We want our own robot arm for die casting foundries: a six-axis industrial arm that reaches into the open machine, takes the casting out and lays it down, where it's too hot and dirty for people. Count on 400 a year. It must carry 175 kg at the tool flange and reach a nominal 2.8 m from the swing axis to the wrist centre. A version with 250 mm less reach will follow and should share nearly everything. Stations stand all round, so it needs a full turn at 90 degrees a second or more. The two arm axes need 80 and the wrist axes 100. The wrist should bend 100 degrees either way, and roll and turn the tool 270 either way. It has to come back to a point within 0.3 mm.

The air gets to 50 °C, with die spray and hosing down, so motors, gears and electronics must be IP67. The cabinet with the drives exists (400 V three-phase); you do the arm and its cabling from the connectors at its foot, plus 6 bar air. It bolts down with eight M24 on an 800 mm circle, at 37.5 and 52.5 degrees in each quadrant. Include whatever goes between it and our pedestal, which has a flat steel top 900 mm square that we can weld to, with a 600 mm hole in the middle to work through. The tool face is ISO 9409-1-160-11-M12. Everything together must stay under 2,100 kg for the customers' cranes.

Deliver it with a gripper for castings up to 5 kg, held by the round 120 mm biscuit, and don't let it drop one when the air fails. A crashed wrist must be changeable on site without pulling cables out of the arm. Aim for €45,000 to make, without the cabinet.

## Design

**What 175 kg at 2.8 m asks of the joints**

The links are 320 mm from swing axis to shoulder, 1,075 mm to the elbow, then 1,392 mm forward and 200 mm up to the wrist centre. With the lower arm at its 85 degree limit, the reach is 320 + 1,075 × sin 85° + √(1,392² + 200²) = 2,797 mm. The flange lies 200 mm further out.

The payload alone loads the shoulder with 175 × 9.81 × 2.68 = 4,600 Nm. With the arm's own weight I estimate 11,900 Nm. Braking roughly doubles the overturning moment at the foot, to an estimated 30 kNm. The worst anchor bolt then sees 2 × 30 / (8 × 0.4) = 19 kN, which is little for an M24.

**Layout choices**

| Question | Taken | Rejected, and why |
|---|---|---|
| Shoulder weight | Spring balancer | No balancer: 11,900 / (241 × 0.85) = 58 Nm at a 32 Nm motor. Gas cylinder: its force drifts with heat, and its seals need care |
| Lower arm support | Reducer on the left, roller bearing on the right | Reducer alone: the balancer's 52 kN acts 145 mm from its face, or 7.5 kNm on its bearings |
| Links | Hollow iron castings | Welded boxes: much fitting and machining at 400 a year. Aluminium: less stiff, and the mass limit doesn't demand it |
| Forearm | Tube plus 250 mm extender | One long tube: the short version would need another casting |
| Swing stop | Rocking pin | Fixed pin: lug and pin take (38 + 25) / 320 rad = 11 degrees off each end |

**Taking the weight off the shoulder**

Three nested coil springs pull on a pin 132 mm behind the shoulder, from a pivot 620 mm behind it. Upright, all three points lie in line, so the springs give no torque. At 85 degrees the rod is drawn out 135 mm and the force is 52 kN, which gives 52,000 × 0.62 × 0.132 × sin 85° / 0.622 = 6,800 Nm. About 5,500 Nm is left at the worst angle, an estimate to be tested.

**Six drives, three motor sizes**

The cost aim decides this: axes 1 to 3 share one motor and axes 5 and 6 another. All have spring brakes.

| Axis | Load case | Needs, Nm | Rated / peak, Nm | Speed, °/s |
|---|---|---|---|---|
| 1 swing | About 3,200 kg m² to 90 °/s in 0.5 s | 10,000 | 4,900 / 12,600 | 100 |
| 2 shoulder | Weight less balancer | 5,500 | 6,550 / 15,300 | 90 |
| 3 elbow | Payload at 1.61 m | 2,760 plus forearm | 4,800 / 12,800 | 90 |
| 4 roll | Wrist bent, payload at 0.2 m | 343 plus wrist | 1,060 / 2,670 | 150 |
| 5 tilt | The same | 343 plus wrist | 1,040 / 2,900 | 120 |
| 6 turn | Payload on the axis | Acceleration only | 680 / 1,920 | 190 |

Five axes use bought cycloidal reducers, whose bearings also carry the links. Axis 4 must leave its centre open for leads, so two spur stages (108:13 and 80:13) turn a wheel on the tube. The tube runs in two preloaded taper roller bearings. The countershaft sits in eccentric bushes, offset 0.4 mm, which are set from outside with the case shut. I expect 3 minutes of arc of play at the slackest spot, or 0.17 mm at 200 mm radius.

**A full turn, and what it does to the cables**

The frame's lug tips a pin 28 degrees to either side before it stops, which gives 180 degrees each way. In an overrun the soft pin bends and is replaced; its hardened dowels and iron fork are meant to stay, but their hold and that of the fork's screws against the pin's 100 kN must still be worked out.

The harness rises through the hollow axis 1. A direct run of about 0.9 m would twist 200 degrees a metre. A loose, greased loop on a tray in the base makes it 1.5 m and 120 degrees a metre, against a cable grade of 180. The wrist leads make one turn in the rear cover's dome, so 300 degrees spread over 1.8 m: 167 a metre. Motor 6 has short leads of its own, which need a 360 degree grade.

Motors 1 to 3 draw 21 A. In a bunch at 50 °C, a 6 mm² core carries about 52 × 0.82 × 0.57 = 24 A; 4 mm² carries 19 A and loses.

**Heat, spray and a wrist that comes off**

Gear cases have FKM shaft seals and O-rings or sealed joints. Flat lids lie on gaskets and milled faces. Leads enter the board room and rear cover through split rubber transits. The cable ways in base, frame and lower arm stay open. Sheathed leads and hoses lie there, but so do the backs of the foot's connectors, which is a weak spot. One of them carries 400 V, so before release the backs must be closed watertight, with the leads sealed where they enter. Still to be worked out are a closure that clears the air couplings, and room for its seals: the thick power leads measure 14 mm and lie only 15 mm apart.

An IP65 valve box would bear the hosing but miss the brief's IP67, so the one on the elbow is IP67, though probably dearer. Sealing washers close the four screw holes in its floor, and the valves' exhaust goes back to the foot through the second air hose.

The leads end at plugs under the wrist's side cover. With these drawn, their socket unscrewed, the hoses off the gripper and the lead and hose clamps open, twenty M10 screws free the wrist and the harness stays in the arm. The short version bolts the same wrist straight to the tube.

**Gripper**

A bought three-jaw gripper closes from 128 to 112 mm with 3,000 N, and a spring keeps the grip without air. It hangs on a welded boom of laser-cut plate.

**How the pieces are made**

| Pieces | Material | Process |
|---|---|---|
| Base, frame, arm, housings, tube, extender, balancer body | Ductile iron | Sand cast with cores, machined; tube journals ground |
| Rear and wrist covers | Aluminium A356 | Sand cast, milled |
| Gears and pinions | 16MnCr5 | Hobbed, case-hardened; bores and shanks ground |
| Highly loaded pins and shafts | 42CrMo4 | Turned, seats ground where a bearing or press fit needs it |
| Rod, guide tube, seal sleeves | C45, hard chromed | Turned from tube |
| Brackets, lids, boom | S235 | Laser cut, some bent |
| Sole plate | S235, 45 mm | Plasma cut, tapped, reamed |
| Gaskets | NBR | Die cut |
| Motors, reducers, bearings, seals, connectors | – | Bought |

Four hundred a year pays for patterns and core boxes, but not for permanent moulds this large. The castings therefore have draft and 3 mm of stock on machined faces. The plates need no tools of their own.

**Assembly and service**

The frame, with reducer 1 already in it, goes onto the anchored base and is screwed to it from below. Then comes the lower arm with its reducer and shoulder shaft. The balancer is closed in a press and pinned. The upper arm and wrist come from the bench as units. The harness is drawn in with axes 1 and 4 at their middles, and its loop is laid from below, where the pedestal's hole gives the same access later. Then come covers, oil and calibration. Six buttons on the frame release the brakes one at a time.

**Check against the brief**

| Target | Verdict |
|---|---|
| 175 kg at the flange | Met at axis 2 by the estimated 5,500 of 6,550 Nm. Open at axis 3: the forearm's weight may add 2,040 Nm at most and must be worked out; holding it straight out for long is to be tested at axes 2 and 3 |
| Reach 2.8 m nominal | Met: 2,797 mm |
| Full turn | Met: 180 degrees each way |
| Wrist travel | Met: bend 120, roll and turn 300 degrees either way, save for the barred poses below; whether any of them cuts into the 100 and 270 asked for must be worked out |
| Speeds | Met by the drive ratings for short moves: swing 100 against 90, arm 90 against 80, wrist at least 120 against 100; a full turn at speed is to be tested |
| Return within 0.3 mm | Not shown: axis 4's play alone can take 0.17 mm at the flange. The other axes' play and wind-up must be added, and the whole is to be tested |
| IP67, 50 °C air | Missed at the foot's open connector backs, which the model still has; the rest is to be tested |
| Bolt circle, tool face, pedestal | Met in size; the sole plate is 798 × 770 mm. Its weld to the pedestal has yet to be sized for the 30 kNm |
| Under 2,100 kg | Met: 1,860 kg with sole plate and gripper |
| Gripper | Met for the 120 mm biscuit; the spring's hold on 5 kg without air is to be tested |
| Shorter version | Met for the structure: tube and wrist share one joint. Its wrist leads have only 1.55 m, twist 194 degrees a metre and need a higher grade |
| Wrist change | Met: separate plugs |
| €45,000 | Not costed, which is due before release; shared motors, sand castings and flat plates serve it |

Some weak spots stay open. The payload falls as its centre moves beyond the flange, so a load chart is needed. Position is read at the motors only, so gear play and wind-up go unseen. The controller has yet to be set to bar poses where the boom folds onto the hose clamp, or the top conduit clamp reaches the balancer; the model lacks these limits, and the buyer must say whether the cell can spare the poses. The cable life depends on greased, untied loops and on leads bought to the stated twist grades; a twist test must prove it, as the wrist leads' 167 degrees a metre lie only 7% under theirs, and the 353 of motor 6's own leads (120 degrees over 0.34 m) only 2%.

design.py (build123d, millimetres) builds the pieces and their assembly, and ends with product, the parts list, where each made piece names the folder of its shop programs. Its other words: bodies: what moves as one, the first standing still; joins: how the copies of a body hold; joints: a tree, each at 0 in the pose drawn; stops: copies that meet at the end of a range; loops: pins that close a linkage; couples: gears, screws, belts and cables; followers: pushed along until they touch; springs: their two ends; cables: drawn only; order: each copy with the way it comes from, and how far; show: about six seconds of the product at work; stands: false if it is held, hung or bolted down; mounted: what a wall, door or bench holds; pushed: stays until it is moved on; yearly: how many are made in a year; spec: the ratings, loads, sizes and flows of such a product; drives: what moves each axis; tools: tool points with their payload; tolerances: datums, sizes and fits that matter, by piece. Part 1 of 5:

FILE: design.py
"""Six-axis foundry robot, 175 kg payload, 2.8 m reach, with its dress pack and gripper."""

import math
from functools import cache
from typing import NamedTuple

from build123d import *


# ---------------------------------------------------------------- Main sizes
# x runs along the upper arm, z is up; the robot's right side is -y.
SHOULDER_X, SHOULDER_Z = 320, 780
LOWER_ARM = 1075
ELBOW_OFFSET = 200
FOREARM = 1392
FLANGE_X = 200
BASE_TURN = 7
SOLE_THICK = 45  # heights count from the top of the sole plate

STOCK = 3  # on cast faces that are machined
DRAFT = 1.5  # degrees, on cast faces that the pattern forms
LEAD = 0.8  # lead-in chamfer of seats
EDGE_BREAK = 0.5  # on cut edges that a hand meets
PILOT_PLAY = 0.1  # on the diameter of spigots
GASKET, GASKET_GAP = 1, 0.8  # as cut and as squeezed; each lies on a milled face, and the screws of a flat lid stand 13 of its thicknesses apart at most
GASKET_SUNK = (GASKET_GAP - GASKET) / 2

X, Y, Z = Vector(1, 0, 0), Vector(0, 1, 0), Vector(0, 0, 1)
ORIGIN = Vector(0, 0, 0)
AXIS_2 = Vector(SHOULDER_X, 0, SHOULDER_Z)
AXIS_3 = AXIS_2 + Z * LOWER_ARM
AXIS_5 = AXIS_3 + Vector(FOREARM, 0, ELBOW_OFFSET)
STAND, FOOT, SWING = Pos(0, 0, SOLE_THICK), Rot(0, 0, BASE_TURN), Pos(0, 0, 0)
SHOULDER, ELBOW, WRIST = Pos(AXIS_2), Pos(AXIS_3), Pos(AXIS_5)
TOOL = WRIST * Pos(FLANGE_X, 0, 0)


# ---------------------------------------------------------------- Sketches and bodies
def cos(degrees):
    return math.cos(math.radians(degrees))


def sin(degrees):
    return math.sin(math.radians(degrees))


def across(axis, at=ORIGIN):
    """The plane through a point that looks along axis."""
    return Plane(at, x_dir=Y if abs(axis.X) > 0.999 else X - axis * axis.X, z_dir=axis)


def plan(z):
    return across(Z, Z * z)


def side(y):
    """Sketch plane with x and z; it looks to the right side."""
    return across(-Y, Y * y)


def end(x):
    """Sketch plane with y and z; it looks forward."""
    return across(X, X * x)


def pointing(axis, at=ORIGIN):
    return across(axis, at).location


def at(place, *point):
    return Plane(place).from_local_coords(Vector(*point) if point else ORIGIN)


def way(place, direction=Z):
    return at(place, direction) - at(place)


def ring(centre, axis, radius, angles, first=0):
    """Points round an axis, at the given angles or so many evenly spaced: from x to y, x to z, or y to z."""
    u, v = (X, Y) if abs(axis.Z) > 0.5 else (X, Z) if abs(axis.Y) > 0.5 else (Y, Z)
    angles = [first + 360 * k / angles for k in range(angles)] if isinstance(angles, int) else angles
    return [Vector(centre) + (u * cos(a) + v * sin(a)) * radius for a in angles]


def oblong(u, v, width, height, radius=0):
    return [(u + a * width / 2, v + b * height / 2, radius) for a, b in ((-1, -1), (1, -1), (1, 1), (-1, 1))]


def round_frame(width, height, columns, rows, z):
    """Evenly spaced points round a rectangle, at the height z."""
    return [Vector(width * (i / (columns - 1) - 0.5), height * (k / (rows - 1) - 0.5), z) for i in range(columns) for k in range(rows) if i in (0, columns - 1) or k in (0, rows - 1)]


def mirrored(half):
    """An outline that is symmetric about its first axis, from the corners below it."""
    return [*half, *((u, -v, *radius) for u, v, *radius in reversed(half) if v)]


def bends(corners):
    """Start, middle and end of the round at each corner (u, v, radius) of an outline."""
    points, out = [Vector(*c[:2]) for c in corners], []
    for k, (corner, p) in enumerate(zip(corners, points)):
        a, b = (points[k - 1] - p).normalized(), (points[(k + 1) % len(points)] - p).normalized()
        radius, half = corner[2] if len(corner) > 2 else 0, a.get_angle(b) / 2
        reach = radius * cos(half) / sin(half)
        out.append((p + a * reach, p + (a + b).normalized() * (radius / sin(half) - radius), p + b * reach) if radius else (p, p, p))
    return out


def outline(corners, plane=Plane.XY):
    """A sketch from its corners, or a circle from its diameter."""
    if not isinstance(corners, list):
        return plane * Face(Wire.make_circle(corners / 2))
    rounds, edges = bends(corners), []
    for (start, middle, stop), following in zip(rounds, rounds[1:] + rounds[:1]):
        if (stop - start).length > 1e-6:
            edges.append(Edge.make_three_point_arc(start, middle, stop))
        if (following[0] - stop).length > 1e-6:
            edges.append(Edge.make_line(stop, following[0]))
    return plane * Face(Wire(edges))


def inset(corners, by):
    """A counter-clockwise outline moved inward."""
    if not isinstance(corners, list):
        return corners - 2 * by
    points, out = [Vector(*c[:2]) for c in corners], []
    for k, (corner, p) in enumerate(zip(corners, points)):
        a, b = (points[k - 1] - p).normalized(), (points[(k + 1) % len(points)] - p).normalized()
        step = by if b.cross(a).Z > 0 else -by
        moved = p + (a + b).normalized() * (step / sin(a.get_angle(b) / 2))
        out.append((moved.X, moved.Y, max(corner[2] - step, 0) if len(corner) > 2 and corner[2] else 0))
    return out


def along_rim(corners, by, count, first=0.0):
    """Evenly spaced points on an outline, this far inside it."""
    rim = outline(inset(corners, by)).outer_wire()
    return [rim.position_at((k + first) / count) for k in range(count)]


def slab(corners, plane, thickness, edge=0, both=False):
    """An extrusion; edge rounds its far rim, or both rims."""
    with BuildPart() as part:
        extrude(outline(corners, plane), thickness, dir=plane.z_dir)
        if edge:
            rims = part.edges().group_by(Axis(plane.origin, plane.z_dir * thickness))
            fillet(rims[-1] + rims[0] if both else rims[-1], edge)
    return part.part


def drafted(corners, plane, thickness, edge=0, angle=DRAFT):
    """An extrusion that narrows by the draft angle; edge rounds its far rim."""
    face = outline(corners, plane)
    with BuildPart() as part:
        extrude(face if face.normal_at().dot(plane.z_dir) * thickness > 0 else -face, abs(thickness), taper=angle)
        if edge:
            fillet(part.edges().group_by(Axis(plane.origin, plane.z_dir * thickness))[-1], edge)
    return part.part


def turned(profile, axis=Z, at=ORIGIN):
    """A revolve of corners (radius, height, round) about an axis."""
    return Solid.revolve(outline(profile, Plane.XZ), 360, Axis.Z).moved(pointing(axis, at))


def hexagon(flats, low, high):
    return slab([(p.X, p.Y) for p in ring(ORIGIN, Z, flats / 2 / cos(30), 6)], plan(low), high - low)


def sleeve(outer, inner, low, high, axis=Z, at=ORIGIN):
    return turned([(inner / 2, low), (outer / 2, low), (outer / 2, high), (inner / 2, high)], axis, at)


def boss(top, out, d, height, edge=3):
    """A cast boss with draft and a round rim, from the middle of its top face."""
    return turned([(0, 0), (0, -height), (d / 2 + height / 16, -height), (d / 2, 0, edge)], out, top)


def flowing(rows, plane, steps=24, bevel=0):
    """A smooth loft through rows (along, u0, u1, v0, v1, corner radius), resampled so that it never overshoots them; bevel takes off the edge u1, v0."""
    spans = [math.dist(a[:5], b[:5]) for a, b in zip(rows, rows[1:])]
    rates = [[(q - p) / h for p, q in zip(a, b)] for a, b, h in zip(rows, rows[1:], spans)]
    slopes = [rates[0], *([2 * p * q / (p + q) if p * q > 0 else 0 for p, q in zip(a, b)] for a, b in zip(rates, rates[1:])), rates[-1]]
    sections = []
    for i in range(steps):
        s, k = i * sum(spans) / (steps - 1), 0
        while k < len(spans) - 1 and s > spans[k]:
            s, k = s - spans[k], k + 1
        t, h = s / spans[k], spans[k]
        w, u0, u1, v0, v1, radius = [(1 + 2 * t) * (1 - t) ** 2 * a + t * (1 - t) ** 2 * h * p + t * t * (3 - 2 * t) * b + t * t * (t - 1) * h * q
                                     for a, b, p, q in zip(rows[k], rows[k + 1], slopes[k], slopes[k + 1])]
        corners = oblong((u0 + u1) / 2, (v0 + v1) / 2, u1 - u0, v1 - v0, radius)
        if bevel:
            corners[1:2] = [(u1 - bevel * math.tanh((u1 - u0) / bevel / 2.5), v0, radius), (u1, v0 + (v1 - v0) / 3, radius)]
        sections.append(outline(corners, plane(w)).outer_wire())
    return Solid.make_loft(sections)


def hollow(rows, wall):
    return [(w, u0 + wall, u1 - wall, v0 + wall, v1 - wall, max(radius - wall, 8)) for w, u0, u1, v0, v1, radius in rows]


def faceted(sections):
    """A loft with straight flanks through (corners, plane) pairs."""
    return Solid.make_loft([outline(corners, plane).outer_wire() for corners, plane in sections], ruled=True)


def packed(leads, bore):
    """Where cables lie side by side round the rim of a bundle, from their names and diameters."""
    shares, angle, places = {name: math.asin(d / (bore - d)) for name, d in leads.items()}, 0, {}
    for name, d in leads.items():
        half = 180 * shares[name] / sum(shares.values())
        places[name], angle = ring(ORIGIN, Z, (bore - d) / 2, [angle + half])[0], angle + 2 * half
    return places


class Round(NamedTuple):
    """A turned piece on z from 0: (diameter, length) steps outside and in the bore, where 0 is solid."""
    outside: list
    inside: list = []
    chamfer: float = LEAD

    @property
    def length(self):
        return sum(length for _, length in self.outside)

    def contour(self, inner=False):
        """(radius, z) from end to end, with each edge that stands out broken."""
        steps, way = (self.inside or [(0, self.length)], -1) if inner else (self.outside, 1)
        points, z = [], 0
        for k, (d, length) in enumerate(steps):
            rises = [way * (d - steps[n][0]) / 2 if 0 <= n < len(steps) else self.chamfer for n in (k - 1, k + 1)]
            low, high = [min(max(rise, 0), self.chamfer) if d and not 0 < rise - self.chamfer < 0.5 else 0 for rise in rises]
            points += [(d / 2 - way * low, z), (d / 2, z + low), (d / 2, z + length - high), (d / 2 - way * high, z + length)]
            z += length
        return [p for k, p in enumerate(points) if not k or math.dist(p, points[k - 1]) > 1e-6]

    def body(self):
        return turned(self.contour() + self.contour(inner=True)[::-1])


class Flared(Round):
    """Its bore opens in a cone at z = 0, so that cables bend into it without meeting an edge."""

    def contour(self, inner=False):
        points, r, (wider, length) = super().contour(inner), self.inside[0][0] / 2, FLARE
        return [(r + wider + self.chamfer, 0), (r + wider, self.chamfer), (r, length), *points[2:]] if inner else points


FLARE = 3, 9  # on the radius and along the bore


class Gear(NamedTuple):
    """Involute teeth of 20 degrees, from low to high along z."""
    module: float
    teeth: int
    low: float
    high: float
    shift: float = 0
    backlash: float = 0.15

    @property
    def radius(self):
        return self.module * self.teeth / 2

    @property
    def tip(self):
        return self.module * (self.teeth + 2 + 2 * self.shift)

    def phase(self, other, its_turn, bearing):
        """The turn at which it meshes with another gear, from which it lies at this bearing."""
        return (bearing + 180 - (0.5 - (bearing - its_turn) * other.teeth / 360) * 360 / self.teeth) % (360 / self.teeth)

    def gaps(self):
        """What the hob takes from the blank."""
        base, root, top = self.radius * cos(20), self.tip / 2 - 2.25 * self.module, self.tip / 2 + self.module / 10
        involute = lambda angle: math.tan(angle) - angle
        thick = self.module * (math.pi / 2 + 2 * self.shift * sin(20) / cos(20)) - self.backlash
        half = lambda r: math.degrees(thick / (2 * self.radius) + involute(math.radians(20)) - involute(math.acos(min(1, base / r))))
        radii = [root + (top - root) * k / 4 for k in range(5)]
        flanks = [[Vector(r * cos(a), r * sin(a)) for r in radii for a in [start + way * half(r)]] for start, way in ((0, 1), (360 / self.teeth, -1))]
        edges = []
        for k in range(self.teeth):
            turn, then = 360 * k / self.teeth, 360 * (k + 1) / self.teeth
            down, up = [[p.rotate(Axis.Z, turn) for p in flank] for flank in flanks]
            edges += [Edge.make_spline(down[::-1]), Edge.make_line(down[0], up[0]), Edge.make_spline(up), Edge.make_line(up[-1], flanks[0][-1].rotate(Axis.Z, then))]
        return Solid.extrude(plan(self.low) * Face(Wire.make_circle(top + self.module), [Wire(edges)]), Z * (self.high - self.low))


# ---------------------------------------------------------------- Holes, screws and milled seats
PITCH = {3: 0.5, 4: 0.7, 5: 0.8, 6: 1, 8: 1.25, 10: 1.5, 12: 1.75, 16: 2, 20: 2.5, 24: 3}
TAP_DRILL = {3: 2.5, 4: 3.3, 5: 4.2, 6: 5, 8: 6.8, 10: 8.5, 12: 10.2, 16: 14, 20: 17.5, 24: 21}
CLEARANCE = {3: 3.4, 4: 4.5, 5: 5.5, 6: 6.6, 8: 9, 10: 11, 12: 13.5, 16: 17.5, 24: 26}
HEAD = {3: 5.5, 4: 7, 5: 8.5, 6: 10, 8: 13, 10: 16, 12: 18, 16: 24, 24: 36}
COUNTERBORE = {4: 8, 5: 10, 6: 11, 8: 15, 10: 18, 12: 20, 16: 26, 24: 48}
PLUG, PLUG_PITCH, PLUG_LENGTH = 20, 1.5, 10  # oil plugs DIN 906 M20 x 1.5, which seal in the thread


class Drilling(NamedTuple):
    """One hole; depth is that of its full diameter. kind: drill, flat (bottom) or ream."""
    at: Vector
    along: Vector
    d: float
    depth: float
    kind: str = "drill"
    tap: int = 0
    tap_depth: float = 0
    pitch: float = 0

    def body(self):
        thread = [(self.tap / 2, 0), (self.tap / 2, self.tap_depth), (self.d / 2, self.tap_depth)] if self.tap else [(self.d / 2, 0)]
        point = 0 if self.kind == "flat" else 0.3 * self.d
        return turned([(0, 0), *thread, (self.d / 2, self.depth), (0, self.depth + point)], self.along, self.at)


def holes(spots, along, d, depth, kind="drill"):
    return [Drilling(Vector(p), along, d, depth, kind) for p in spots]


def threads(spots, along, size, depth, drilled=0):
    return [Drilling(Vector(p), along, TAP_DRILL[size], drilled or depth + 3 * PITCH[size], tap=size, tap_depth=depth, pitch=PITCH[size]) for p in spots]


def ports(spots, along, wall, size=PLUG, pitch=PLUG_PITCH):
    """Holes with a fine thread, for oil plugs and fittings."""
    return [Drilling(p, along, size - pitch, wall + 5, tap=size, tap_depth=PLUG_LENGTH + 4, pitch=pitch) for p in spots]


def gauge_seat(at, along):
    """Each axis has one on either side of its joint; the calibration gauge enters both only at the axis' zero."""
    return Drilling(Vector(at), along, 6, 10, "ream")


class Screws(NamedTuple):
    """A set of socket screws: the points under the heads in place, the way the heads look, what they clamp, and how deep they are sunk."""
    name: str
    size: int
    length: int
    grip: float
    place: Location
    spots: list
    out: Vector
    sunk: float = 0
    beside: float = 0  # it is brought in from the side, so far from its axis

    def seen_from(self, place):
        move = Plane((place or self.place).inverse() * self.place)
        return [move.from_local_coords(Vector(p)) for p in self.spots], move.from_local_coords(self.out) - move.origin

    def clear(self, place=None):
        """Their holes in the clamped piece, which stands at place."""
        spots, out = self.seen_from(place)
        sunk = holes([p + out * self.sunk for p in spots], -out, COUNTERBORE[self.size], self.sunk, "flat") if self.sunk else []
        return sunk + holes(spots, -out, CLEARANCE[self.size], self.grip + 1)

    def tapped(self, place=None, drilled=0):
        spots, out = self.seen_from(place)
        return threads([p - out * self.grip for p in spots], -out, self.size, self.length - self.grip + 2 * PITCH[self.size], drilled)


class Dowels(NamedTuple):
    """Parallel pins across a joint: their points on the joint face, and the way they stand out of the piece that they are sunk in."""
    name: str
    d: int
    length: int
    sunk: float
    place: Location
    spots: list
    out: Vector

    seen_from = Screws.seen_from

    def seats(self, place=None):
        spots, out = self.seen_from(place)
        return holes(spots, -out, self.d, self.sunk + 1, "ream")

    def mates(self, place=None, depth=0):
        spots, out = self.seen_from(place)
        return holes(spots, out, self.d, depth or self.length - self.sunk + 1, "ream")

    def slot(self, give):
        """In place of the second pin's hole: it points at the first pin, and lets their distance stray so far either way."""
        first, second = self.mates()
        floor = Plane(second.at + self.out * second.depth, x_dir=second.at - first.at, z_dir=-self.out)
        return Seat("Dowel slot", floor, oblong(0, 0, self.d + SLOT_PLAY + 2 * give, self.d + SLOT_PLAY, (self.d + SLOT_PLAY) / 2), self.d / 2, second.depth)


SLOT_PLAY = 0.04  # of a pin across its slot


class Clip(NamedTuple):
    """A rubber-lined cable clamp DIN 3016-1: its screw stands at the origin of its place, and the cables run along x beside it."""
    d: int
    place: Location
    rise: float = 0  # on a spacer

    @property
    def centre(self):
        return Vector(0, self.d / 2 + 9.5, self.d / 2 + CLIP_BAND)

    def screw(self):
        name, length = ("Hose clamp screw", 50) if self.rise else ("Cable clamp screw", 12)
        return Screws(name, 6, length, CLIP_BAND + self.rise, self.place, [Z * CLIP_BAND], Z)

    def body(self):
        with BuildPart() as clip:
            add([sleeve(self.d + 2 * CLIP_BAND - 0.4, 0, -CLIP_WIDTH / 2, CLIP_WIDTH / 2, X, self.centre), slab(oblong(0, self.centre.Y / 2 - 3, CLIP_WIDTH - 4, self.centre.Y + 10, 3), plan(0), CLIP_BAND)])
            add([sleeve(self.d, 0, -CLIP_WIDTH, CLIP_WIDTH, X, self.centre + Z * 0.1), sleeve(CLEARANCE[6], 0, -1, CLIP_BAND + 1)], mode=Mode.SUBTRACT)
        return clip.part


CLIP_BAND, CLIP_WIDTH = 2.5, 20
TRUNK_D, HARNESS_D, MOTOR_BRANCH_D, BRANCH_D = 48, 45, 20, 18  # the bundles through axis 1, up the lower arm, to motor 3 and to the wrist


def clip_at(d, spot, out, along, rise=0):
    """A clamp whose screw stands on this spot of a face that looks along out."""
    return Clip(d, Plane(Vector(spot) + out * rise, x_dir=along, z_dir=out).location, rise)


class Seat(NamedTuple):
    """A milled face or bore: its floor, its outline or diameter, the band inside that which is cut, and the wall's height."""
    name: str
    floor: Plane
    shape: object
    band: float
    depth: float = STOCK + 1
    lead: float = 0

    def body(self):
        if isinstance(self.shape, list):
            return slab(self.shape, self.floor, self.depth)
        r, inner = self.shape / 2, max(self.shape / 2 - self.band, 0)
        mouth = [(r, self.depth - self.lead), (r + self.lead, self.depth)] if self.lead else [(r, self.depth)]
        return turned([(inner, 0), (r, 0), *mouth, (inner, self.depth)], self.floor.z_dir, self.floor.origin)


def facing(name, at, out, d, inner):
    return Seat(name, across(out, at), d, (d - inner) / 2)


def bore(name, mouth, out, d, depth, cast):
    return Seat(name, across(out, mouth - out * depth), d, (d - cast) / 2 + 2, depth, LEAD)


def cut_away(features):
    """Takes seats or holes from the piece that is being built."""
    add([feature.body() for feature in features], mode=Mode.SUBTRACT)


def machined(blank, *features):
    with BuildPart() as piece:
        add(blank)
        for group in features:
            cut_away(group)
    return piece.part


def plate(corners, thickness, drillings=(), windows=()):
    """A flat piece on z = 0 with its holes and windows."""
    with BuildPart() as piece:
        extrude(outline(corners), thickness, dir=Z)
        for window in windows:
            extrude(outline(window), thickness, dir=Z, mode=Mode.SUBTRACT)
        for hole in drillings:
            with Locations((hole.at.X, hole.at.Y, thickness)):
                Hole((hole.tap or hole.d) / 2)
    return piece.part


# ---------------------------------------------------------------- Bought drives and bearings
class Key(NamedTuple):
    """A parallel key DIN 6885 A on the +x side of a shaft along z."""
    shaft: float
    z: float
    width: float = 8
    height: float = 7
    length: float = 16
    sunk: float = 4

    def body(self):
        return slab(oblong(0, self.z, self.width, self.length, self.width / 2), end(self.shaft / 2 - self.sunk), self.height)

    @property
    def reach(self):
        return self.shaft / 2 - self.sunk + self.height + 0.3

    def way(self, length):
        """The broached way in the hub."""
        return slab(oblong(self.reach / 2, 0, self.reach, self.width), plan(0), length)


class Motor(NamedTuple):
    """A servo motor."""
    name: str
    rating: str
    width: float
    length: float
    pilot: float
    circle: float
    screw: int
    nose: float
    nose_length: float
    socket: float
    socket_depth: float
    inlet: int  # the thread of its socket: M40 or M25 on its side, or M20 on its back
    stator: float
    rotor: float
    stack: float  # length of the iron
    brake: float  # its length

    @property
    def inlet_at(self):
        """Where its plug stands."""
        return pointing(X, Vector(self.width / 2 + 4, 0, self.length * 0.89)) if self.inlet > 20 else Pos(0, 0, self.length + 2)

    @property
    def shank(self):
        """Of the gear that is pressed into its shaft."""
        return self.socket + SHANK_PRESS[self.socket]

    @property
    def seal(self):
        """In its flange; it keeps the gear oil from the winding and the brake."""
        return self.nose, self.nose + 15, MOTOR_SEAL

    def key(self, reach=0):
        """The key in that shank, whose gear reaches this far from the flange."""
        width, height, sunk = (8, 7, 4) if self.socket > 22 else (5, 5, 3)
        return Key(self.socket, reach - self.nose_length + self.socket_depth / 2 - 1, width, height, self.socket_depth - 12, sunk)

    def screws(self, name, place):
        length = {10: 35, 8: 35, 6: 30}[self.screw]
        return Screws(name, self.screw, length, MOTOR_FLANGE, place, ring(Z * MOTOR_FLANGE, Z, self.circle / 2, 4, 45), Z)


MOTOR_FLANGE, MOTOR_PILOT, MOTOR_SEAL = 16, 6, 7
LIGHT_PRESS, PRESS = 0.02, 0.03  # interference of bearing rings (the mean of k6 and of N7), and of studs
SHANK_PRESS = {24: 0.04, 16: 0.02}  # of the keyed shanks, by their size; they go in cold from liquid nitrogen, with the motor's shaft end warmed to 80 C
# The motors hold their loads for long, shut and uncooled, and their iron is sized for that.
LARGE = Motor("Large motor", "6 kW, 32 Nm, peak 75 Nm, 4000 rpm short-time, holding 50 Nm", 150, 280, 130, 165, 10, 40, 30, 24, 40, 40, stator=136, rotor=95, stack=155, brake=36)
MEDIUM = Motor("Medium motor", "3 kW, 22 Nm, peak 55 Nm, holding 32 Nm", 130, 260, 110, 145, 8, 32, 80, 16, 40, 25, stator=112, rotor=80, stack=140, brake=32)
SMALL = Motor("Small motor", "2.5 kW, 10 Nm, peak 28 Nm, holding 15 Nm", 100, 190, 95, 115, 6, 30, 25, 16, 30, 20, stator=92, rotor=68, stack=86, brake=18)
# Each motor has one keyed socket for power, resolver and brake, and a plug that seals round each of the three leads
SOCKET_THREAD, SOCKET_PITCH = 9, {40: 1.5, 25: 1, 20: 1}
LARGE_PLUG, STRAIGHT_PLUG, ANGLED_PLUG = (47, 40), (32, 40), (28, 26)
PLUG_SIZES = {40: LARGE_PLUG, 25: STRAIGHT_PLUG, 20: ANGLED_PLUG}
POWER_LEAD_D = 14  # 4 x 6 mm2, to motors 1 to 3
PLUG_ENTRIES = {
    40: holes([(0, -4, LARGE_PLUG[1])], -Z, POWER_LEAD_D, 12, "flat") + holes([(4.5, 9, LARGE_PLUG[1])], -Z, 5, 12, "flat") + holes([(-4.5, 9, LARGE_PLUG[1])], -Z, 4, 12, "flat"),
    25: holes([(0, -5, STRAIGHT_PLUG[1])], -Z, 11, 12, "flat") + holes([(4.5, 6, STRAIGHT_PLUG[1])], -Z, 5, 12, "flat") + holes([(-4.5, 6, STRAIGHT_PLUG[1])], -Z, 4, 12, "flat"),
    20: holes([(ANGLED_PLUG[0] / 2, 0, 18)], -X, 7, 14, "flat") + holes([(ANGLED_PLUG[0] / 2, 7.5, 18)], -X, 5, 14, "flat") + holes([(ANGLED_PLUG[0] / 2, -7.5, 18)], -X, 4, 14, "flat"),
}


def socket_key(inlet):
    return slab(oblong(inlet / 2 - 4, 0, 2, 3), plan(2), SOCKET_THREAD - 2)


def motor_plug(inlet):
    with BuildPart() as plug:
        add(Round([PLUG_SIZES[inlet]], chamfer=1.5).body())
        add(sleeve(inlet, inlet - 6.4, 0, SOCKET_THREAD + 0.5), mode=Mode.SUBTRACT)
        add([sleeve(inlet, 0, 0, 3), slab(oblong(inlet / 2 - 4, 0, 2.6, 3.4), plan(0), SOCKET_THREAD + 0.5)], mode=Mode.SUBTRACT)
        cut_away(PLUG_ENTRIES[inlet])
    return plug.part


def octagon(width, diagonal):
    a, b = width / 2, diagonal * math.sqrt(2) / 2 - width / 2
    return [(a, -b, 3), (a, b, 3), (b, a, 3), (-b, a, 3), (-a, b, 3), (-a, -b, 3), (-b, -a, 3), (b, -a, 3)]


@cache
def motor_parts(m):
    """Case, cover, stator, rotor, two bearings, brake, resolver, O-ring and shaft seal, each where it sits."""
    section = octagon(m.width, m.circle - HEAD[m.screw] - 4)
    room, split, journal, winding = m.stator, m.length * 0.8, m.nose + 5, (30, 30 + m.stack)
    shield = winding[1] + 8
    brake_z = shield + 18
    resolver = brake_z + m.brake + 8, brake_z + m.brake + 24
    with BuildPart() as case:
        extrude(outline(octagon(m.width, m.circle + HEAD[m.screw] + 3)), MOTOR_FLANGE)
        extrude(outline(section), split)
        add(Round([(m.pilot, MOTOR_PILOT + 1)], chamfer=0.5).body().moved(Pos(0, 0, -MOTOR_PILOT)))
        add([sleeve(m.pilot + 1, m.pilot - 3.2, -4, -1.4), sleeve(m.nose + 1, 0, -MOTOR_PILOT, split), sleeve(journal + 25, 0, 4, split),
             sleeve(m.seal[1], 0, -MOTOR_PILOT, MOTOR_SEAL - MOTOR_PILOT), sleeve(room, 0, 22, shield), sleeve(room, 0, brake_z, split)], mode=Mode.SUBTRACT)
        cut_away(m.screws("", SWING).clear())
    with BuildPart() as cover:
        add(slab(section, plan(split), m.length - split, 2.5))
        add(sleeve(room, 0, split, m.length - 5), mode=Mode.SUBTRACT)
        add(sleeve(56, 50, resolver[0], m.length - 4))
        add([part.moved(m.inlet_at) for part in (sleeve(m.inlet + 7, 0, -5, 0), sleeve(m.inlet, m.inlet - 6, 0, SOCKET_THREAD))])
        add(socket_key(m.inlet).moved(m.inlet_at * Pos(0.2, 0, 0)))
    with BuildPart() as rotor:
        add(turned([(0, -m.nose_length), (m.nose / 2, -m.nose_length), (m.nose / 2, 4), (journal / 2, 4), (journal / 2, winding[0]), (m.rotor / 2, winding[0]),
                    (m.rotor / 2, winding[1]), (journal / 2, winding[1]), (journal / 2, resolver[0] - 6), (10, resolver[0] - 6), (10, resolver[1]), (0, resolver[1])]))
        add(sleeve(m.socket, 0, -m.nose_length, m.socket_depth - m.nose_length), mode=Mode.SUBTRACT)
        add(m.key().way(m.socket_depth).moved(Pos(0, 0, -m.nose_length)), mode=Mode.SUBTRACT)
    with BuildPart() as stator:
        add(sleeve(room, m.rotor + 1.5, *winding))
        add([sleeve(room - 10, m.rotor + 5, z - 6, z + 6) for z in winding])
    with BuildPart() as o_ring, Locations((0, 0, -2.7)):
        Torus(m.pilot / 2 - 0.6, 1)
    return {"case": case.part, "cover": cover.part, "stator": stator.part, "rotor": rotor.part,
            "front bearing": sleeve(journal + 25, journal + 0.06, 4, 20), "rear bearing": sleeve(journal + 25, journal + 0.06, shield + 1, shield + 17),
            "brake": sleeve(room, journal + 1, brake_z, brake_z + m.brake), "resolver": sleeve(50, 20.6, *resolver), "O-ring": o_ring.part,
            "shaft seal": machined(pointing(-Z, Z * (MOTOR_SEAL - MOTOR_PILOT)) * lip_seal(*m.seal))}


class Reducer(NamedTuple):
    """A cycloidal reducer."""
    name: str
    ratio: float
    rating: int
    output: float
    spigot: float
    body: float
    flange: float
    flange_z: tuple
    case_from: float
    length: float
    centre: float
    kilograms: float
    back: float = 0  # a closed back that carries the motor
    collar: float = 0  # where its own input shaft is held


SPIGOT, COLLAR = 5, 6


class ORing(NamedTuple):
    """An O-ring in a groove of a reducer's part, at the height z: in a face that looks up (1) or down (-1), or round the body (0)."""
    part: str
    bore: float
    cord: float
    z: float
    face: int = 0
    word: str = ""

    @property
    def name(self):
        return f"{self.word or self.part} O-ring"

    def groove(self):
        if self.face:
            return sleeve(self.bore + 2.3 * self.cord, self.bore - 0.3 * self.cord, *sorted((self.z, self.z - self.face * 0.8 * self.cord)))
        return sleeve(self.bore + 2 * self.cord, self.bore, self.z - 0.7 * self.cord, self.z + 0.7 * self.cord)

    def seat(self):
        """Its groove in a face, as it is milled."""
        return Seat("O-ring groove", across(Z * self.face, Z * (self.z - self.face * 0.8 * self.cord)), self.bore + 2.3 * self.cord, 1.3 * self.cord, 0.8 * self.cord)

    def body(self):
        with BuildPart() as o_ring, Locations((0, 0, self.z - self.face * 0.3 * self.cord)):
            Torus((self.bore + self.cord) / 2, self.cord / 2)
        return o_ring.part


def reducer_parts(r, case_holes, carrier_holes, o_rings):
    """Case, carrier and the two angular contact bearings between them."""
    race, top = (r.body - r.output) * 0.4, r.length - r.back
    races = [sleeve(r.output + 1.4 * race, r.output - 0.5 * race, z, z + race) for z in (r.case_from + 4, top * 0.89 - race)]
    with BuildPart() as case:
        add(Round([(r.body, r.flange_z[0] - r.case_from), (r.flange, r.flange_z[1] - r.flange_z[0]), (r.body, r.length - r.flange_z[1])]).body().moved(Pos(0, 0, r.case_from)))
        add([sleeve(r.output + 0.2, 0, 0, top), *races], mode=Mode.SUBTRACT)
        if r.back:
            add([sleeve(SMALL.pilot + PILOT_PLAY, 0, r.length - MOTOR_PILOT - 1, r.length), sleeve(SMALL.nose + 6, 0, top, r.length)], mode=Mode.SUBTRACT)
        cut_away(case_holes)
        for seal in [seal for seal in o_rings if seal.part == "case"]:
            add(seal.groove(), mode=Mode.SUBTRACT)
    with BuildPart() as carrier:
        add(Round([(r.spigot, SPIGOT), (r.output, top - 2)], chamfer=0.5).body().moved(Pos(0, 0, -SPIGOT)))
        rooms = [sleeve(r.centre + 10, 0, r.collar - 0.1, r.collar + COLLAR + 0.1)] if r.collar else [sleeve(SMALL.nose + 6, 0, top - 8, top)] if r.back else []
        add([sleeve(r.centre, 0, -SPIGOT if r.centre > 100 else 12, top), *races, *rooms], mode=Mode.SUBTRACT)
        cut_away(carrier_holes)
        for seal in [seal for seal in o_rings if seal.part == "carrier"]:
            add(seal.groove(), mode=Mode.SUBTRACT)
    return {"case": case.part, "carrier": carrier.part, "output bearing": races[0], "input bearing": races[1], **{seal.name: seal.body() for seal in o_rings}}


def input_gear(m, reach, d):
    """A reducer's input gear, as it sits in the motor's shaft; it reaches this far from the motor's flange."""
    with BuildPart() as gear:
        add(Round([(d, reach - m.nose_length), (m.shank, m.socket_depth - 2)]).body().moved(Pos(0, 0, -reach)))
        add(m.key().body(), mode=Mode.SUBTRACT)
    return gear.part


class Bearing(NamedTuple):
    name: str
    sold_as: str
    d: float
    outer: float
    width: float
    press: float = LIGHT_PRESS

    @property
    def journal(self):
        return self.d + self.press

    @property
    def tight_seat(self):
        return self.outer - self.press

    def rings(self):
        """Inner ring with the rolling elements, and outer ring, on z = 0."""
        race, groove, w = (self.d + 2 * self.outer) / 6, (self.outer - self.d) / 20, self.width
        track = lambda gap: [(race + gap, 0), (race + gap, w / 4 - gap), (race + groove + gap, w / 4 - gap), (race + groove + gap, w * 0.75 + gap), (race + gap, w * 0.75 + gap), (race + gap, w)]
        return turned([(self.d / 2, 0, 0.6), *track(0), (self.d / 2, w, 0.6)]), turned([(self.outer / 2, 0, 0.6), *track(0.04), (self.outer / 2, w, 0.6)])


class RollerBearing(Bearing):
    """Type NJ, which comes apart: the outer ring keeps the rollers, and the inner ring, with one rib at its top, slides into them."""

    def rings(self):
        """The outer ring stands off from the rib by half of the shaft's end play."""
        section, w = (self.outer - self.d) / 2, self.width
        race, rib, lip = [self.d / 2 + section * share for share in (0.24, 0.36, 0.7)]
        inner_ring = turned([(self.d / 2, 0, 0.6), (race - 0.6, 0), (race, 2), (race, w * 0.8), (rib, w * 0.8), (rib, w), (self.d / 2, w, 0.6)])
        rollers = [(lip, w * 0.2), (race + 0.02, w * 0.2, 0.4), (race + 0.02, w * 0.8, 0.4), (lip, w * 0.8)]
        outer_ring = [(self.outer / 2, 0, 0.6), (lip, 0), *rollers, (lip, w), (self.outer / 2, w, 0.6)]
        return inner_ring, turned([(r, z - END_PLAY / 2, *corner) for r, z, *corner in outer_ring])


def lip_seal(shaft, outer, width, dust_lip=False):
    """Its closed back lies on z = 0, and its open side looks up."""
    r, rim = shaft / 2, outer / 2
    back = [(r + 1.2, 2.5), (r - 0.1, 0.5), (r + 1, 0)] if dust_lip else [(r + 1, 0)]
    return turned([(rim, 0), (rim, width), (rim - 2.5, width), (rim - 2.5, 2.5), (r + 3, 2.5), (r + 3, width - 2), (r - 0.2, width - 3), *back])


@cache
def socket_screw(size, length):
    """ISO 4762."""
    with BuildPart() as screw:
        add(turned([(0, -length), (size / 2 - 0.5, -length), (size / 2, 0.5 - length), (size / 2, 0), (HEAD[size] / 2, 0), (HEAD[size] / 2, size * 0.9), (HEAD[size] * 0.44, size), (0, size)]))
        with BuildSketch(plan(size)):
            RegularPolygon(size * 0.41, 6, major_radius=False)
        extrude(amount=-size * 0.55, mode=Mode.SUBTRACT)
    return screw.part


def socket_plug(d, length):
    """A set screw or an oil plug."""
    with BuildPart() as plug:
        add(Round([(d, length)], chamfer=0.5).body().moved(Pos(0, 0, -length)))
        with BuildSketch():
            RegularPolygon(d / 4, 6, major_radius=False)
        extrude(amount=-length / 2, mode=Mode.SUBTRACT)
    return plug.part


def lock_nut():
    """ISO 7040 M5."""
    with BuildPart() as nut:
        with BuildSketch():
            RegularPolygon(4, 6, major_radius=False)
        extrude(amount=4.7)
        add(sleeve(7.5, 0, 4, 6.2))
        add(sleeve(5, 0, 0, 7), mode=Mode.SUBTRACT)
    return nut.part


def fitting(size, thread_length, flats, nose, bore):
    """A fitting that is screwed in along -z: thread, hexagon, and the steps of its nose."""
    with BuildPart() as part:
        add([Round([(size, thread_length + 1)], chamfer=0.5).body().moved(Pos(0, 0, -thread_length)), hexagon(flats, 0, flats / 3), Round(nose, chamfer=0.5).body().moved(Pos(0, 0, flats / 3 - 1))])
        add(sleeve(bore, 0, -thread_length, 80), mode=Mode.SUBTRACT)
    return part.part


def dowel(d, length):
    return Round([(d, length)], chamfer=d / 12).body()


# ---------------------------------------------------------------- Base and axis 1
PLINTH = mirrored([(-392, -272, 40), (-245, -372, 200), (243, -372, 190), (386, -240, 190)])
PLINTH_HEIGHT, BASE_WALL, BASE_TOP = 100, 17, 200
NECK = [(0, 90), (335, 90), (335, 98), (250, 122, 60), (196, 150, 30), (188, BASE_TOP + STOCK, 2), (0, BASE_TOP + STOCK)]
NECK_ROOM = [(0, 70), (320, 70), (320, 82), (240, 104, 60), (176, 136, 20), (170, 170, 8), (0, 170)]
REAR_BOX = [(-655, 8, 20), (-352, 8, 20), (-352, 105, 60), (-392, 195, 30), (-695, 195, 20)]
REAR_BOX_WIDTH = 570
REAR_SLOPE = math.degrees(math.atan2(REAR_BOX[0][0] - REAR_BOX[-1][0], REAR_BOX[-1][1] - REAR_BOX[0][1]))
REAR_WALL = Plane(((REAR_BOX[0][0] + REAR_BOX[-1][0]) / 2, 0, 101.5), x_dir=Y, z_dir=(-cos(REAR_SLOPE), 0, -sin(REAR_SLOPE)))
REAR_FACE = REAR_WALL.offset(2)  # a milled pad
LID_FACE = across(Z, Vector(-542, 0, REAR_BOX[-1][1] + 3))
LID, LID_OPENING, LID_SHEET = oblong(0, 0, 250, 500, 20), oblong(0, 0, 190, 440, 20), 6
PANEL, PANEL_OPENING, PANEL_SHEET = oblong(0, 0, 460, 144, 10), oblong(0, 0, 400, 96, 15), 6
# Bulkhead housings of sizes 24 B and 16 B: place, screw span and cut-out, for motor power, signals and tool lines
INLET_SIZES, INLET_ROW = [(-125, 130, 112), (10, 103, 86), (135, 103, 86)], -22
INLET_WINDOWS = [oblong(x, INLET_ROW, window, 36, 3) for x, _, window in INLET_SIZES]
COUPLING_THREAD, COUPLING_SPOTS = 20, [Vector(x, 26) for x in (50, 95, 160)]  # two for air, one to drain gear case 1
ANCHOR_CIRCLE, ANCHOR_SEAT = 800, 88  # eight M24 at 37.5 and 52.5 degrees
ANCHOR_RECESS, ANCHOR_CORNERS = oblong(430, 0, 160, 260, 30), (45, 135, 225, 315)
BASE_DOWELS = Dowels("Base dowel", 20, 45, 25, FOOT, ring(ORIGIN, Z, ANCHOR_CIRCLE / 2, ANCHOR_CORNERS[::2]), Z)  # the base takes one in a hole and one in a slot
PLINTH_PLUG = Vector(0, PLINTH[1][1], 71)
ANCHORS = Screws("Anchor bolt", 24, 130, ANCHOR_SEAT, FOOT, ring(Z * ANCHOR_SEAT, Z, ANCHOR_CIRCLE / 2, [q + a for q in (0, 90, 180, 270) for a in (37.5, 52.5)]), Z, 16)
SOLE_CHAMFER = 1.5  # round its upper edge
SOLE, SOLE_OPENING, SOLE_AT = mirrored([(-400, -275, 10), (-285, -385, 10), (280, -385, 10), (398, -265, 10)]), 520, FOOT * STAND.inverse()
LID_SCREWS = Screws("Lid screw", 6, 16, LID_SHEET + GASKET_GAP, FOOT * LID_FACE.location, round_frame(220, 468, 4, 7, LID_SHEET + GASKET_GAP), Z)
PANEL_SCREWS = Screws("Panel screw", 6, 16, PANEL_SHEET + GASKET_GAP, FOOT * REAR_FACE.location, round_frame(432, 120, 7, 3, PANEL_SHEET + GASKET_GAP), Z)
PANEL_AT = FOOT * REAR_FACE.offset(GASKET_GAP).location
INLETS = [PANEL_AT * Pos(x, INLET_ROW, PANEL_SHEET) for x, _, _ in INLET_SIZES]
INLET_SCREWS = Screws("Inlet screw", 4, 10, 5, PANEL_AT, [Vector(u, v, PANEL_SHEET + 5) for x, span, _ in INLET_SIZES for u, v, _ in oblong(x, INLET_ROW, span, 32)], Z)
COUPLINGS = [PANEL_AT * Pos(p + Z * PANEL_SHEET) for p in COUPLING_SPOTS]
EARTH_SPOT = Vector(-68, 35)
EARTH_SCREW = Screws("Earth screw", 5, 16, PANEL_SHEET, PANEL_AT, [EARTH_SPOT], -Z)
PANEL_CUT = PANEL_SCREWS.clear() + EARTH_SCREW.clear() + holes(COUPLING_SPOTS, Z, COUPLING_THREAD + 0.5, PANEL_SHEET)
BOX_FLOOR_Z, PLINTH_ROOM_Z = REAR_BOX[0][1] + BASE_WALL, PLINTH_HEIGHT - BASE_WALL - 2
BASE_CLIP = clip_at(TRUNK_D, at(FOOT, -475, -32, BOX_FLOOR_Z), Z, way(FOOT, X))
# The harness leaves the rear box over a rounded sill, and lies in a loose loop round axis 1 before it rises through the cable sleeve.
# A greased tray carries the loop, and its four walls keep it off the ribs. It goes in from below, after the carrier's screws
CABLE_WAY, CABLE_WAY_WIDTH = [(-400, BOX_FLOOR_Z), (-386, BOX_FLOOR_Z, 25), (-366, 15), (-330, 15), (-330, PLINTH_ROOM_Z), (-400, PLINTH_ROOM_Z)], 200
TRAY_Z, TRAY_SHEET, TRAY_BEND, TRAY_RELIEF, TRAY_RIM_R, TRAY_BOSS_D = 10, 3, 3, 4, 250, 20
TRAY_WALLS, TRAY_WALL_R, TRAY_WALL_WIDTH, TRAY_HEIGHT = (-90, -30, 30, 90), 175, 150, 95
TRAY_AT = FOOT * Pos(0, 0, TRAY_Z - TRAY_SHEET)
TRAY_SCREWS = Screws("Tray screw, thread lock", 6, 16, TRAY_SHEET, TRAY_AT, ring(ORIGIN, Z, 235, 3), -Z)
TRAY_BOSSES = [p + Z * TRAY_Z for p in TRAY_SCREWS.spots]

REDUCER_1 = Reducer("Reducer 1", 37.34, 4900, 344, 180, 410, 490, (62, 96), 22, 135, 130, 118, collar=95)
CASE_1_AT = Pos(0, 0, BASE_TOP)
SKIRT_Z = BASE_TOP + REDUCER_1.flange_z[1]
CARRIER_1_SCREWS = Screws("Carrier 1 screw", 16, 55, 28, FOOT, ring(Z * (BASE_TOP - 28), Z, 140, 12, 15), -Z, 6)
CASE_1_SCREWS = Screws("Case 1 screw", 12, 55, 34, SWING, ring(Z * (SKIRT_Z - 34), Z, 228, 16, 5.5), -Z)
CABLE_SLEEVE = Flared([(110.1, 28), (120, 4), (110, 240)], [(98, 272)])  # ground and hard chromed for its seal
CABLE_SLEEVE_Z = BASE_TOP - SPIGOT - 1 - 28
# Gear case 1 drains at its lowest point, through the carrier and the base into a hose to the panel
DRAIN_SPOT, DRAIN_THREAD = ring(Z * NECK_ROOM[-1][1], Z, 77, [225])[0], 16
DRAIN_AT = FOOT * pointing(-Z, DRAIN_SPOT)
CARRIER_1_DRAIN = holes([at(FOOT, DRAIN_SPOT.X, DRAIN_SPOT.Y, -SPIGOT)], Z, 10, REDUCER_1.length + SPIGOT)

GUARD_D, GUARD_Z, GUARD_HEIGHT, GUARD_SHEET, GUARD_GAP = 530, 162, 96, 3, 2
POST = Round([(12 + PRESS, 20), (14, 122)])
POST_Z, POST_ANGLES = 122, (30, 150, 270)
POST_RADIUS = GUARD_D / 2 - GUARD_SHEET - 7
POST_SCREW_Z = GUARD_Z + GUARD_HEIGHT / 2
POSTS = [FOOT * Rot(0, 0, a) * Pos(POST_RADIUS, 0, POST_Z - 20) for a in POST_ANGLES]
GUARD_SCREWS = [Screws("Guard screw", 5, 12, GUARD_SHEET, FOOT * Rot(0, 0, a), [Vector(GUARD_D / 2, 0, POST_SCREW_Z)], X) for a in POST_ANGLES]

# The stop pin rocks in a fork until it leans on a dowel, so that the frame's lug passes 180 degrees either way
# In an overrun the soft pin bends at 100 kN and takes up 5 kJ, while fork, dowels and screws hold.
# It is then replaced: its axle slides in the fork, and is drawn outward by its puller thread once the keeper screw is out
STOP_RADIUS, STOP_ANGLE = 318, 90
STOP_AT = FOOT * Rot(0, 0, STOP_ANGLE) * Pos(STOP_RADIUS, 0, PLINTH_HEIGHT + 13)
STOP_FORK, STOP_FORK_HEIGHT, STOP_SLOT, STOP_FLOOR, STOP_PIVOT_Z, STOP_DOWEL, STOP_PAD_DEPTH = (76, 216), 104, 37, 18, 46, 25, 52
STOP_PIN_THICK, STOP_PIN_HALF, STOP_PIN_LENGTH, STOP_LEAN, STOP_LEVER = 35, 25, 180, 28, 52
STOP_PIN = [(-STOP_PIN_HALF, -STOP_PIN_HALF, 22), (STOP_PIN_HALF, -STOP_PIN_HALF, 22), (STOP_PIN_HALF, STOP_PIN_LENGTH, 6), (-STOP_PIN_HALF, STOP_PIN_LENGTH, 6)]
STOP_DOWELS = [Z * STOP_PIVOT_Z + Vector(0, -hand * (STOP_PIN_HALF + STOP_DOWEL / 2), STOP_LEVER).rotate(Axis.X, hand * STOP_LEAN) for hand in (1, -1)]
STOP_DOWEL_BLANK = Round([(STOP_DOWEL + 2 * PRESS, STOP_FORK[0])], chamfer=1)
STOP_AXLE, STOP_AXLE_SPOT = Round([(STOP_DOWEL - 0.04, STOP_FORK[0] - 1), (54, 6)]), Vector(-STOP_FORK[0] / 2, 0, STOP_PIVOT_Z)
STOP_AXLE_AT = STOP_AT * pointing(X, STOP_AXLE_SPOT)
KEEPER_SCREW = Screws("Keeper screw", 6, 16, STOP_AXLE.outside[1][1], STOP_AXLE_AT, [Vector(0, 20, STOP_AXLE.length)], Z)
STOP_SCREWS = Screws("Stop fork screw", 16, 50, STOP_FLOOR - 2, STOP_AT, [Vector(0, y, STOP_FLOOR - 2) for y in (-88, 88)], Z, 2)  # outside the dowels, where a key reaches them
FORK_DOWELS = Dowels("Fork dowel", 16, 36, 21, STOP_AT, [Y * y for y in (-34, 34)], Z)  # both take the blow, so their holes are reamed through the fork once it is screwed down
STOP_PAD = Plane(FOOT.inverse() * STOP_AT)

BASE_SEATS = [
    facing("Reducer face", Z * BASE_TOP, Z, 384, 96),
    bore("Carrier pilot", Z * BASE_TOP, Z, REDUCER_1.spigot + PILOT_PLAY, SPIGOT + 1, 104),
    bore("Sleeve seat", Z * (BASE_TOP - SPIGOT - 1), Z, 110, 28, 104),
    Seat("Lid face", LID_FACE, inset(LID, -4), 40),
    Seat("Panel face", REAR_FACE, inset(PANEL, -4), 34),
    Seat("Stop fork pad", STOP_PAD, oblong(0, 0, STOP_FORK[0] + 12, STOP_FORK[1] + 12, 10), 46, 8),
    Seat("Foot", across(-Z), inset(PLINTH, -4), 104),
    BASE_DOWELS.slot(2),
    *(facing(f"Tray boss {k}", p, -Z, TRAY_BOSS_D + 6, 0) for k, p in enumerate(TRAY_BOSSES, 1)),
]
BASE_HOLES = [*ANCHORS.clear(), *CARRIER_1_SCREWS.clear(), *LID_SCREWS.tapped(FOOT), *PANEL_SCREWS.tapped(FOOT), *STOP_SCREWS.tapped(FOOT), *FORK_DOWELS.seats(FOOT), BASE_DOWELS.mates()[0],
              *BASE_CLIP.screw().tapped(FOOT, 20), *TRAY_SCREWS.tapped(FOOT), *ports([DRAIN_SPOT], Z, 24, DRAIN_THREAD), *threads([PLINTH_PLUG], Y, 12, 16), gauge_seat((14, PLINTH_PLUG.Y, 30), Y),
              *holes(ring(Z * (POST_Z + 8), Z, POST_RADIUS, POST_ANGLES), -Z, 20, 8, "flat"), *holes(ring(Z * POST_Z, Z, POST_RADIUS, POST_ANGLES), -Z, 12, 26, "ream")]


@cache
def base_casting():
    with BuildPart() as base:
        add(slab(PLINTH, plan(-STOCK), PLINTH_HEIGHT + STOCK, 22))
        add([slab(ANCHOR_RECESS, plan(ANCHOR_SEAT + STOCK), 20).rotate(Axis.Z, a) for a in ANCHOR_CORNERS], mode=Mode.SUBTRACT)
        add([turned(NECK), slab(REAR_BOX, side(REAR_BOX_WIDTH / 2), REAR_BOX_WIDTH, 16, both=True)])
        add([slab(LID, LID_FACE.offset(-10), 10 + STOCK), slab(PANEL, REAR_FACE.offset(-10), 10 + STOCK), slab(oblong(0, 0, *STOP_FORK, 8), STOP_PAD.offset(-40), 40 + STOCK)])
        with BuildPart(mode=Mode.SUBTRACT):
            add(slab(inset(PLINTH, BASE_WALL + 3), plan(-10), PLINTH_HEIGHT - BASE_WALL + 8, 10))
            add(turned(NECK_ROOM))
            add([sleeve(64, 0, -STOCK - 10, PLINTH_HEIGHT, Z, Vector(p.X, p.Y)) for p in ANCHORS.spots + BASE_DOWELS.spots], mode=Mode.SUBTRACT)
            add([slab(inset(ANCHOR_RECESS, -12), plan(ANCHOR_SEAT + STOCK - BASE_WALL), 20).rotate(Axis.Z, a) for a in ANCHOR_CORNERS], mode=Mode.SUBTRACT)
            add([slab([(185, 150), (185, 60, 20), (340, 8), (420, 8), (420, 150)], side(8), 16).rotate(Axis.Z, a) for a in (0, 60, STOP_ANGLE, 120, 240, 300)], mode=Mode.SUBTRACT)  # ribs
            add(slab(oblong(0, 0, *STOP_FORK, 8), STOP_PAD.offset(-STOP_PAD_DEPTH), STOP_PAD_DEPTH), mode=Mode.SUBTRACT)
        add(slab([(u, v, 8) for u, v, _ in inset(REAR_BOX, BASE_WALL)], side(REAR_BOX_WIDTH / 2 - BASE_WALL), REAR_BOX_WIDTH - 2 * BASE_WALL, 6, both=True), mode=Mode.SUBTRACT)
        add([slab(LID_OPENING, LID_FACE.offset(-30), 40), slab(PANEL_OPENING, REAR_FACE.offset(-27), 35),
             slab(CABLE_WAY, side(CABLE_WAY_WIDTH / 2), CABLE_WAY_WIDTH), sleeve(104, 0, 160, 210)], mode=Mode.SUBTRACT)
        add([boss(p - Z * STOCK, -Z, TRAY_BOSS_D, 50) for p in TRAY_BOSSES])
    return base.part


def make_base():
    return machined(base_casting(), BASE_SEATS, BASE_HOLES)


def make_sole_plate():
    with BuildPart() as sole:
        add(plate(SOLE, SOLE_THICK, ANCHORS.tapped(SOLE_AT) + BASE_DOWELS.seats(SOLE_AT), [SOLE_OPENING]))
        chamfer(sole.faces().sort_by(Axis.Z)[-1].outer_wire().edges(), SOLE_CHAMFER)
    return sole.part


def make_lid():
    return plate(LID, LID_SHEET, LID_SCREWS.clear())


def make_lid_gasket():
    return plate(LID, GASKET, LID_SCREWS.clear(), [LID_OPENING])


def make_connector_panel():
    return plate(PANEL, PANEL_SHEET, PANEL_CUT + INLET_SCREWS.tapped(), INLET_WINDOWS)


def make_panel_gasket():
    return plate(PANEL, GASKET, PANEL_SCREWS.clear(), [PANEL_OPENING])


def inlet_body(size, pitch, columns, pin):
    _, span, window = size
    with BuildPart() as inlet:
        add(plate(oblong(0, 0, span + 11, 44, 4), 5, holes([(u, v) for u, v, _ in oblong(0, 0, span, 32)], Z, CLEARANCE[4], 5)))
        add(slab(oblong(0, 0, span - 11, 42, 5), plan(0), 29, 2))
        extrude(outline(oblong(0, 0, window - 4, 34, 2)), -16, dir=Z)
        extrude(outline(oblong(0, 0, window - 4, 35, 2), plan(12)), 17, dir=Z, mode=Mode.SUBTRACT)
        with Locations((0, 0, 12)), GridLocations(pitch, 9, columns, 3):
            Cylinder(pin / 2, 20)
    return inlet.part


def make_power_inlet():
    return inlet_body(INLET_SIZES[0], 15, 6, 4)


def make_inlet():
    return inlet_body(INLET_SIZES[1], 9, 8, 2.5)


def make_coupling():
    with BuildPart() as coupling:
        add(fitting(COUPLING_THREAD, 18, 27, [(22, 8), (25, 22)], 7))
        add(sleeve(10, 7, -38, -17))
    return coupling.part


def make_coupling_nut():
    """ISO 4035 M20 x 1.5."""
    with BuildPart() as nut:
        add(hexagon(30, 0, 10))
        add(sleeve(COUPLING_THREAD, 0, 0, 10), mode=Mode.SUBTRACT)
    return nut.part


def make_hose_tail():
    return fitting(DRAIN_THREAD, PLUG_LENGTH, 19, [(10, 22)], 7)


def tray_outline(reach):
    """The tray's floor, with a tongue between two reliefs for each wall; the tongues end this far from the axis."""
    root, half = TRAY_WALL_R - TRAY_BEND - TRAY_RELIEF, TRAY_WALL_WIDTH / 2
    tongue = mirrored([(root, -half - TRAY_RELIEF, TRAY_SHEET / 2), (root, -half, TRAY_SHEET / 2), (reach, -half, 0)])
    tongues = [(u * cos(a) - v * sin(a), u * sin(a) + v * cos(a), radius) for a in TRAY_WALLS if a < 0 for u, v, radius in tongue]
    *apron, ear = [(p.X, p.Y, 6) for p in ring(ORIGIN, Z, TRAY_RIM_R, (190, 210, 230, 245, 355))]
    return mirrored([*apron, *tongues, ear])


def make_loop_tray():
    t, r = TRAY_SHEET, TRAY_WALL_R
    foot = r - TRAY_BEND - 1
    wall = [(foot, 0), (r + t, 0, TRAY_BEND + t), (r + t, TRAY_HEIGHT), (r, TRAY_HEIGHT), (r, t, TRAY_BEND), (foot, t)]
    with BuildPart() as tray:
        add(plate(tray_outline(foot), t, TRAY_SCREWS.clear()))
        add([slab(wall, side(TRAY_WALL_WIDTH / 2), TRAY_WALL_WIDTH).rotate(Axis.Z, a) for a in TRAY_WALLS])
    return tray.part


def make_cable_sleeve():
    return machined(CABLE_SLEEVE.body())


GUARD_HOLES = [hole for screws in GUARD_SCREWS for hole in screws.clear(FOOT * Pos(0, 0, GUARD_Z))]


def make_guard_ring():
    with BuildPart() as guard:
        add(sleeve(GUARD_D, GUARD_D - 2 * GUARD_SHEET, 0, GUARD_HEIGHT))
        with Locations((-GUARD_D / 2, 0, GUARD_HEIGHT / 2)):
            Box(20, GUARD_GAP, GUARD_HEIGHT, mode=Mode.SUBTRACT)
        cut_away(GUARD_HOLES)
    return guard.part


POST_HOLES = threads([(7, 0, POST_SCREW_Z - POST_Z + 20)], -X, 5, 16, 18)


def make_guard_post():
    return machined(POST.body(), POST_HOLES)


STOP_FORK_FOOT = Seat("Foot", across(-Z), oblong(0, 0, STOP_FORK[0] + 14, STOP_FORK[1] + 14, 10), 46)
STOP_AXLE_FACE = facing("Axle face", STOP_AXLE_SPOT + X * STOP_AXLE.outside[0][1], X, STOP_AXLE.outside[1][0] + 4, 0)
STOP_FORK_HOLES = [*STOP_SCREWS.clear(), *FORK_DOWELS.mates(depth=STOP_FLOOR + 2), *KEEPER_SCREW.tapped(STOP_AT),
                   *holes([p + X * (STOP_FORK[0] / 2 + 2) for p in (Z * STOP_PIVOT_Z, *STOP_DOWELS)], -X, STOP_DOWEL, STOP_FORK[0] + 6, "ream")]


def stop_fork_casting():
    with BuildPart() as fork:
        add(drafted(oblong(0, 0, *STOP_FORK, 6), plan(STOP_FORK_HEIGHT), -STOP_FORK_HEIGHT - STOCK, angle=-DRAFT))
        add(slab(oblong(0, STOP_FLOOR + 60, STOP_SLOT, 120, 4), side(STOP_FORK[1]), 2 * STOP_FORK[1]), mode=Mode.SUBTRACT)
    return fork.part


def make_stop_fork():
    return machined(stop_fork_casting(), [STOP_FORK_FOOT, STOP_AXLE_FACE], STOP_FORK_HOLES)


STOP_PIN_HOLES = holes([Z * STOP_PIN_THICK], -Z, STOP_DOWEL + 0.25, STOP_PIN_THICK + 2)


def make_stop_dowel():
    return machined(STOP_DOWEL_BLANK.body())


STOP_AXLE_HOLES = KEEPER_SCREW.clear() + threads([Z * STOP_AXLE.length], -Z, 10, 14)


def make_stop_axle():
    return machined(STOP_AXLE.body(), STOP_AXLE_HOLES)


def make_stop_pin():
    return plate(STOP_PIN, STOP_PIN_THICK, STOP_PIN_HOLES)


# ---------------------------------------------------------------- Frame and axis 2
CENTRE_GEAR = Gear(3, 112, 10, 37)  # comes with reducer 1
PINION_1_TEETH = Gear(3, 21, 0, 32)
MOTOR_1_ANGLE, MOTOR_1_Z = 118, 445
MOTOR_1_SPOT = ring(Z * MOTOR_1_Z, Z, CENTRE_GEAR.radius + PINION_1_TEETH.radius, [MOTOR_1_ANGLE])[0]
MOTOR_1_AT = Pos(MOTOR_1_SPOT)
CENTRE_GEAR_Z = BASE_TOP + REDUCER_1.length
PINION_1_REACH = MOTOR_1_Z - CENTRE_GEAR_Z - 8

DECK_Z, GEAR_ROOM_Z = 424, 385
# The sleeve's seal has its lip to the oil and its dust lip up. Its back lies above the deck, in a collar with two drain slots
SLEEVE_SEAL, SLEEVE_SEAL_Z, SEAL_COLLAR_D, SEAL_COLLAR_Z, SEAL_DRAIN = (110, 130, 12), 430, 152, 436, 20
SKIRT = [(0, SKIRT_Z - STOCK), (269, SKIRT_Z - STOCK), (274, SKIRT_Z + 2), (274, 385, 25), (235, DECK_Z, 25), (0, DECK_Z)]  # 2 of its cast chamfer stay when the face is milled
SKIRT_RIB, SKIRT_RIBS, SKIRT_RIB_R = oblong(0, 334, 38, 70, 5), 24, 291

WALL_OUT, WALL_IN, WALL_SKIN, WALL_CREASE = -404, -350, 25, 190
EAR_PAD_X = -228
WALL = [(-185, 436, 30), (184, 424, 60), (400, 556, 40), (402, 790, 20), (320, 850, 20), (213, 822, 60), (150, 815, 60), (30, 772, 250), (-110, 758, 200),
        (EAR_PAD_X - STOCK, 758, 12), (EAR_PAD_X - STOCK, 565, 20), (-190, 520, 40)]
WALL_POCKET = [(-150, 465, 25), (175, 455, 50), (335, 560, 25), (335, 665, 25), (110, 690, 25), (60, 745, 25), (-150, 728, 25)]
WALL_BOSS_Y, WALL_BOSS_D = -412, 168
LIFT_BOSSES, LIFT_BOSS_Z = (-135, 125), 402  # for fork lift pockets
STOP_LUG, STOP_LUG_Y, LUG_BOSS = oblong(0, 359, 76, 142, 6), (-283, -350), oblong(0, 420, 50, 70, 16)
RIB_PLUGS = [p for p in ring(Z * 325, Z, SKIRT_RIB_R, SKIRT_RIBS, 180 / SKIRT_RIBS) if p.Y > STOP_LUG_Y[0]]
LIFT_PLUGS = [Vector(x, WALL_OUT - 12, LIFT_BOSS_Z) for x in LIFT_BOSSES]
WALL_PLUGS = [Vector(x, WALL_OUT - 5, 605) for x in (-125, 118)]
# The cradle between the walls: (y, rear corner, front corner, lip) of its outside, and the floor inside it.
CRADLE = [(-396, (-180, 440), (180, 430), (392, 560)), (-305, (-180, 366), (236, 362), (402, 482)), (-150, (-180, 350), (290, 346), (405, 425)), (60, (-180, 350), (290, 346), (405, 425))]
CRADLE_FLOOR = [(WALL_IN, (190, 432), (376, 552)), (-290, (228, 418), (378, 505)), (-150, (295, 415), (380, 462)), (25, (295, 415), (380, 462))]
CRADLE_LIP_Z = 548
LEFT_WALL = [(-200, 400, 5), (150, 400, 5), (150, 850, 5), (75, 850, 20), (20, 775, 100), (EAR_PAD_X - STOCK, 752, 12), (EAR_PAD_X - STOCK, 580, 20), (-195, 500, 60)]
LEFT_WALL_Y = (26, 74)
TOWER_ROOM = [(90, 414, 12), (350, 412, 30), (386, 440, 30), (470, 586, 8), (380, 546, 20), (205, 546, 20), (186, 578, 20), (98, 678, 8), (58, 596, 15), (90, 545, 10)]
TOWER = [(30, 380, 20), (290, 350, 40), (400, 410, 60), (548, 662, 10), (320, 700, 10), (75, 712, 10), (30, 600, 80)]
RING_Y, SEAT_2_Y = 25, 150
GEAR_HOUSING = [(160, 112), (204, 112, 10), (208, RING_Y, 3), (255, RING_Y, 4), (258, 130, 16), (214, 166, 8), (198, 166), (198, SEAT_2_Y + STOCK), (160, SEAT_2_Y + STOCK)]
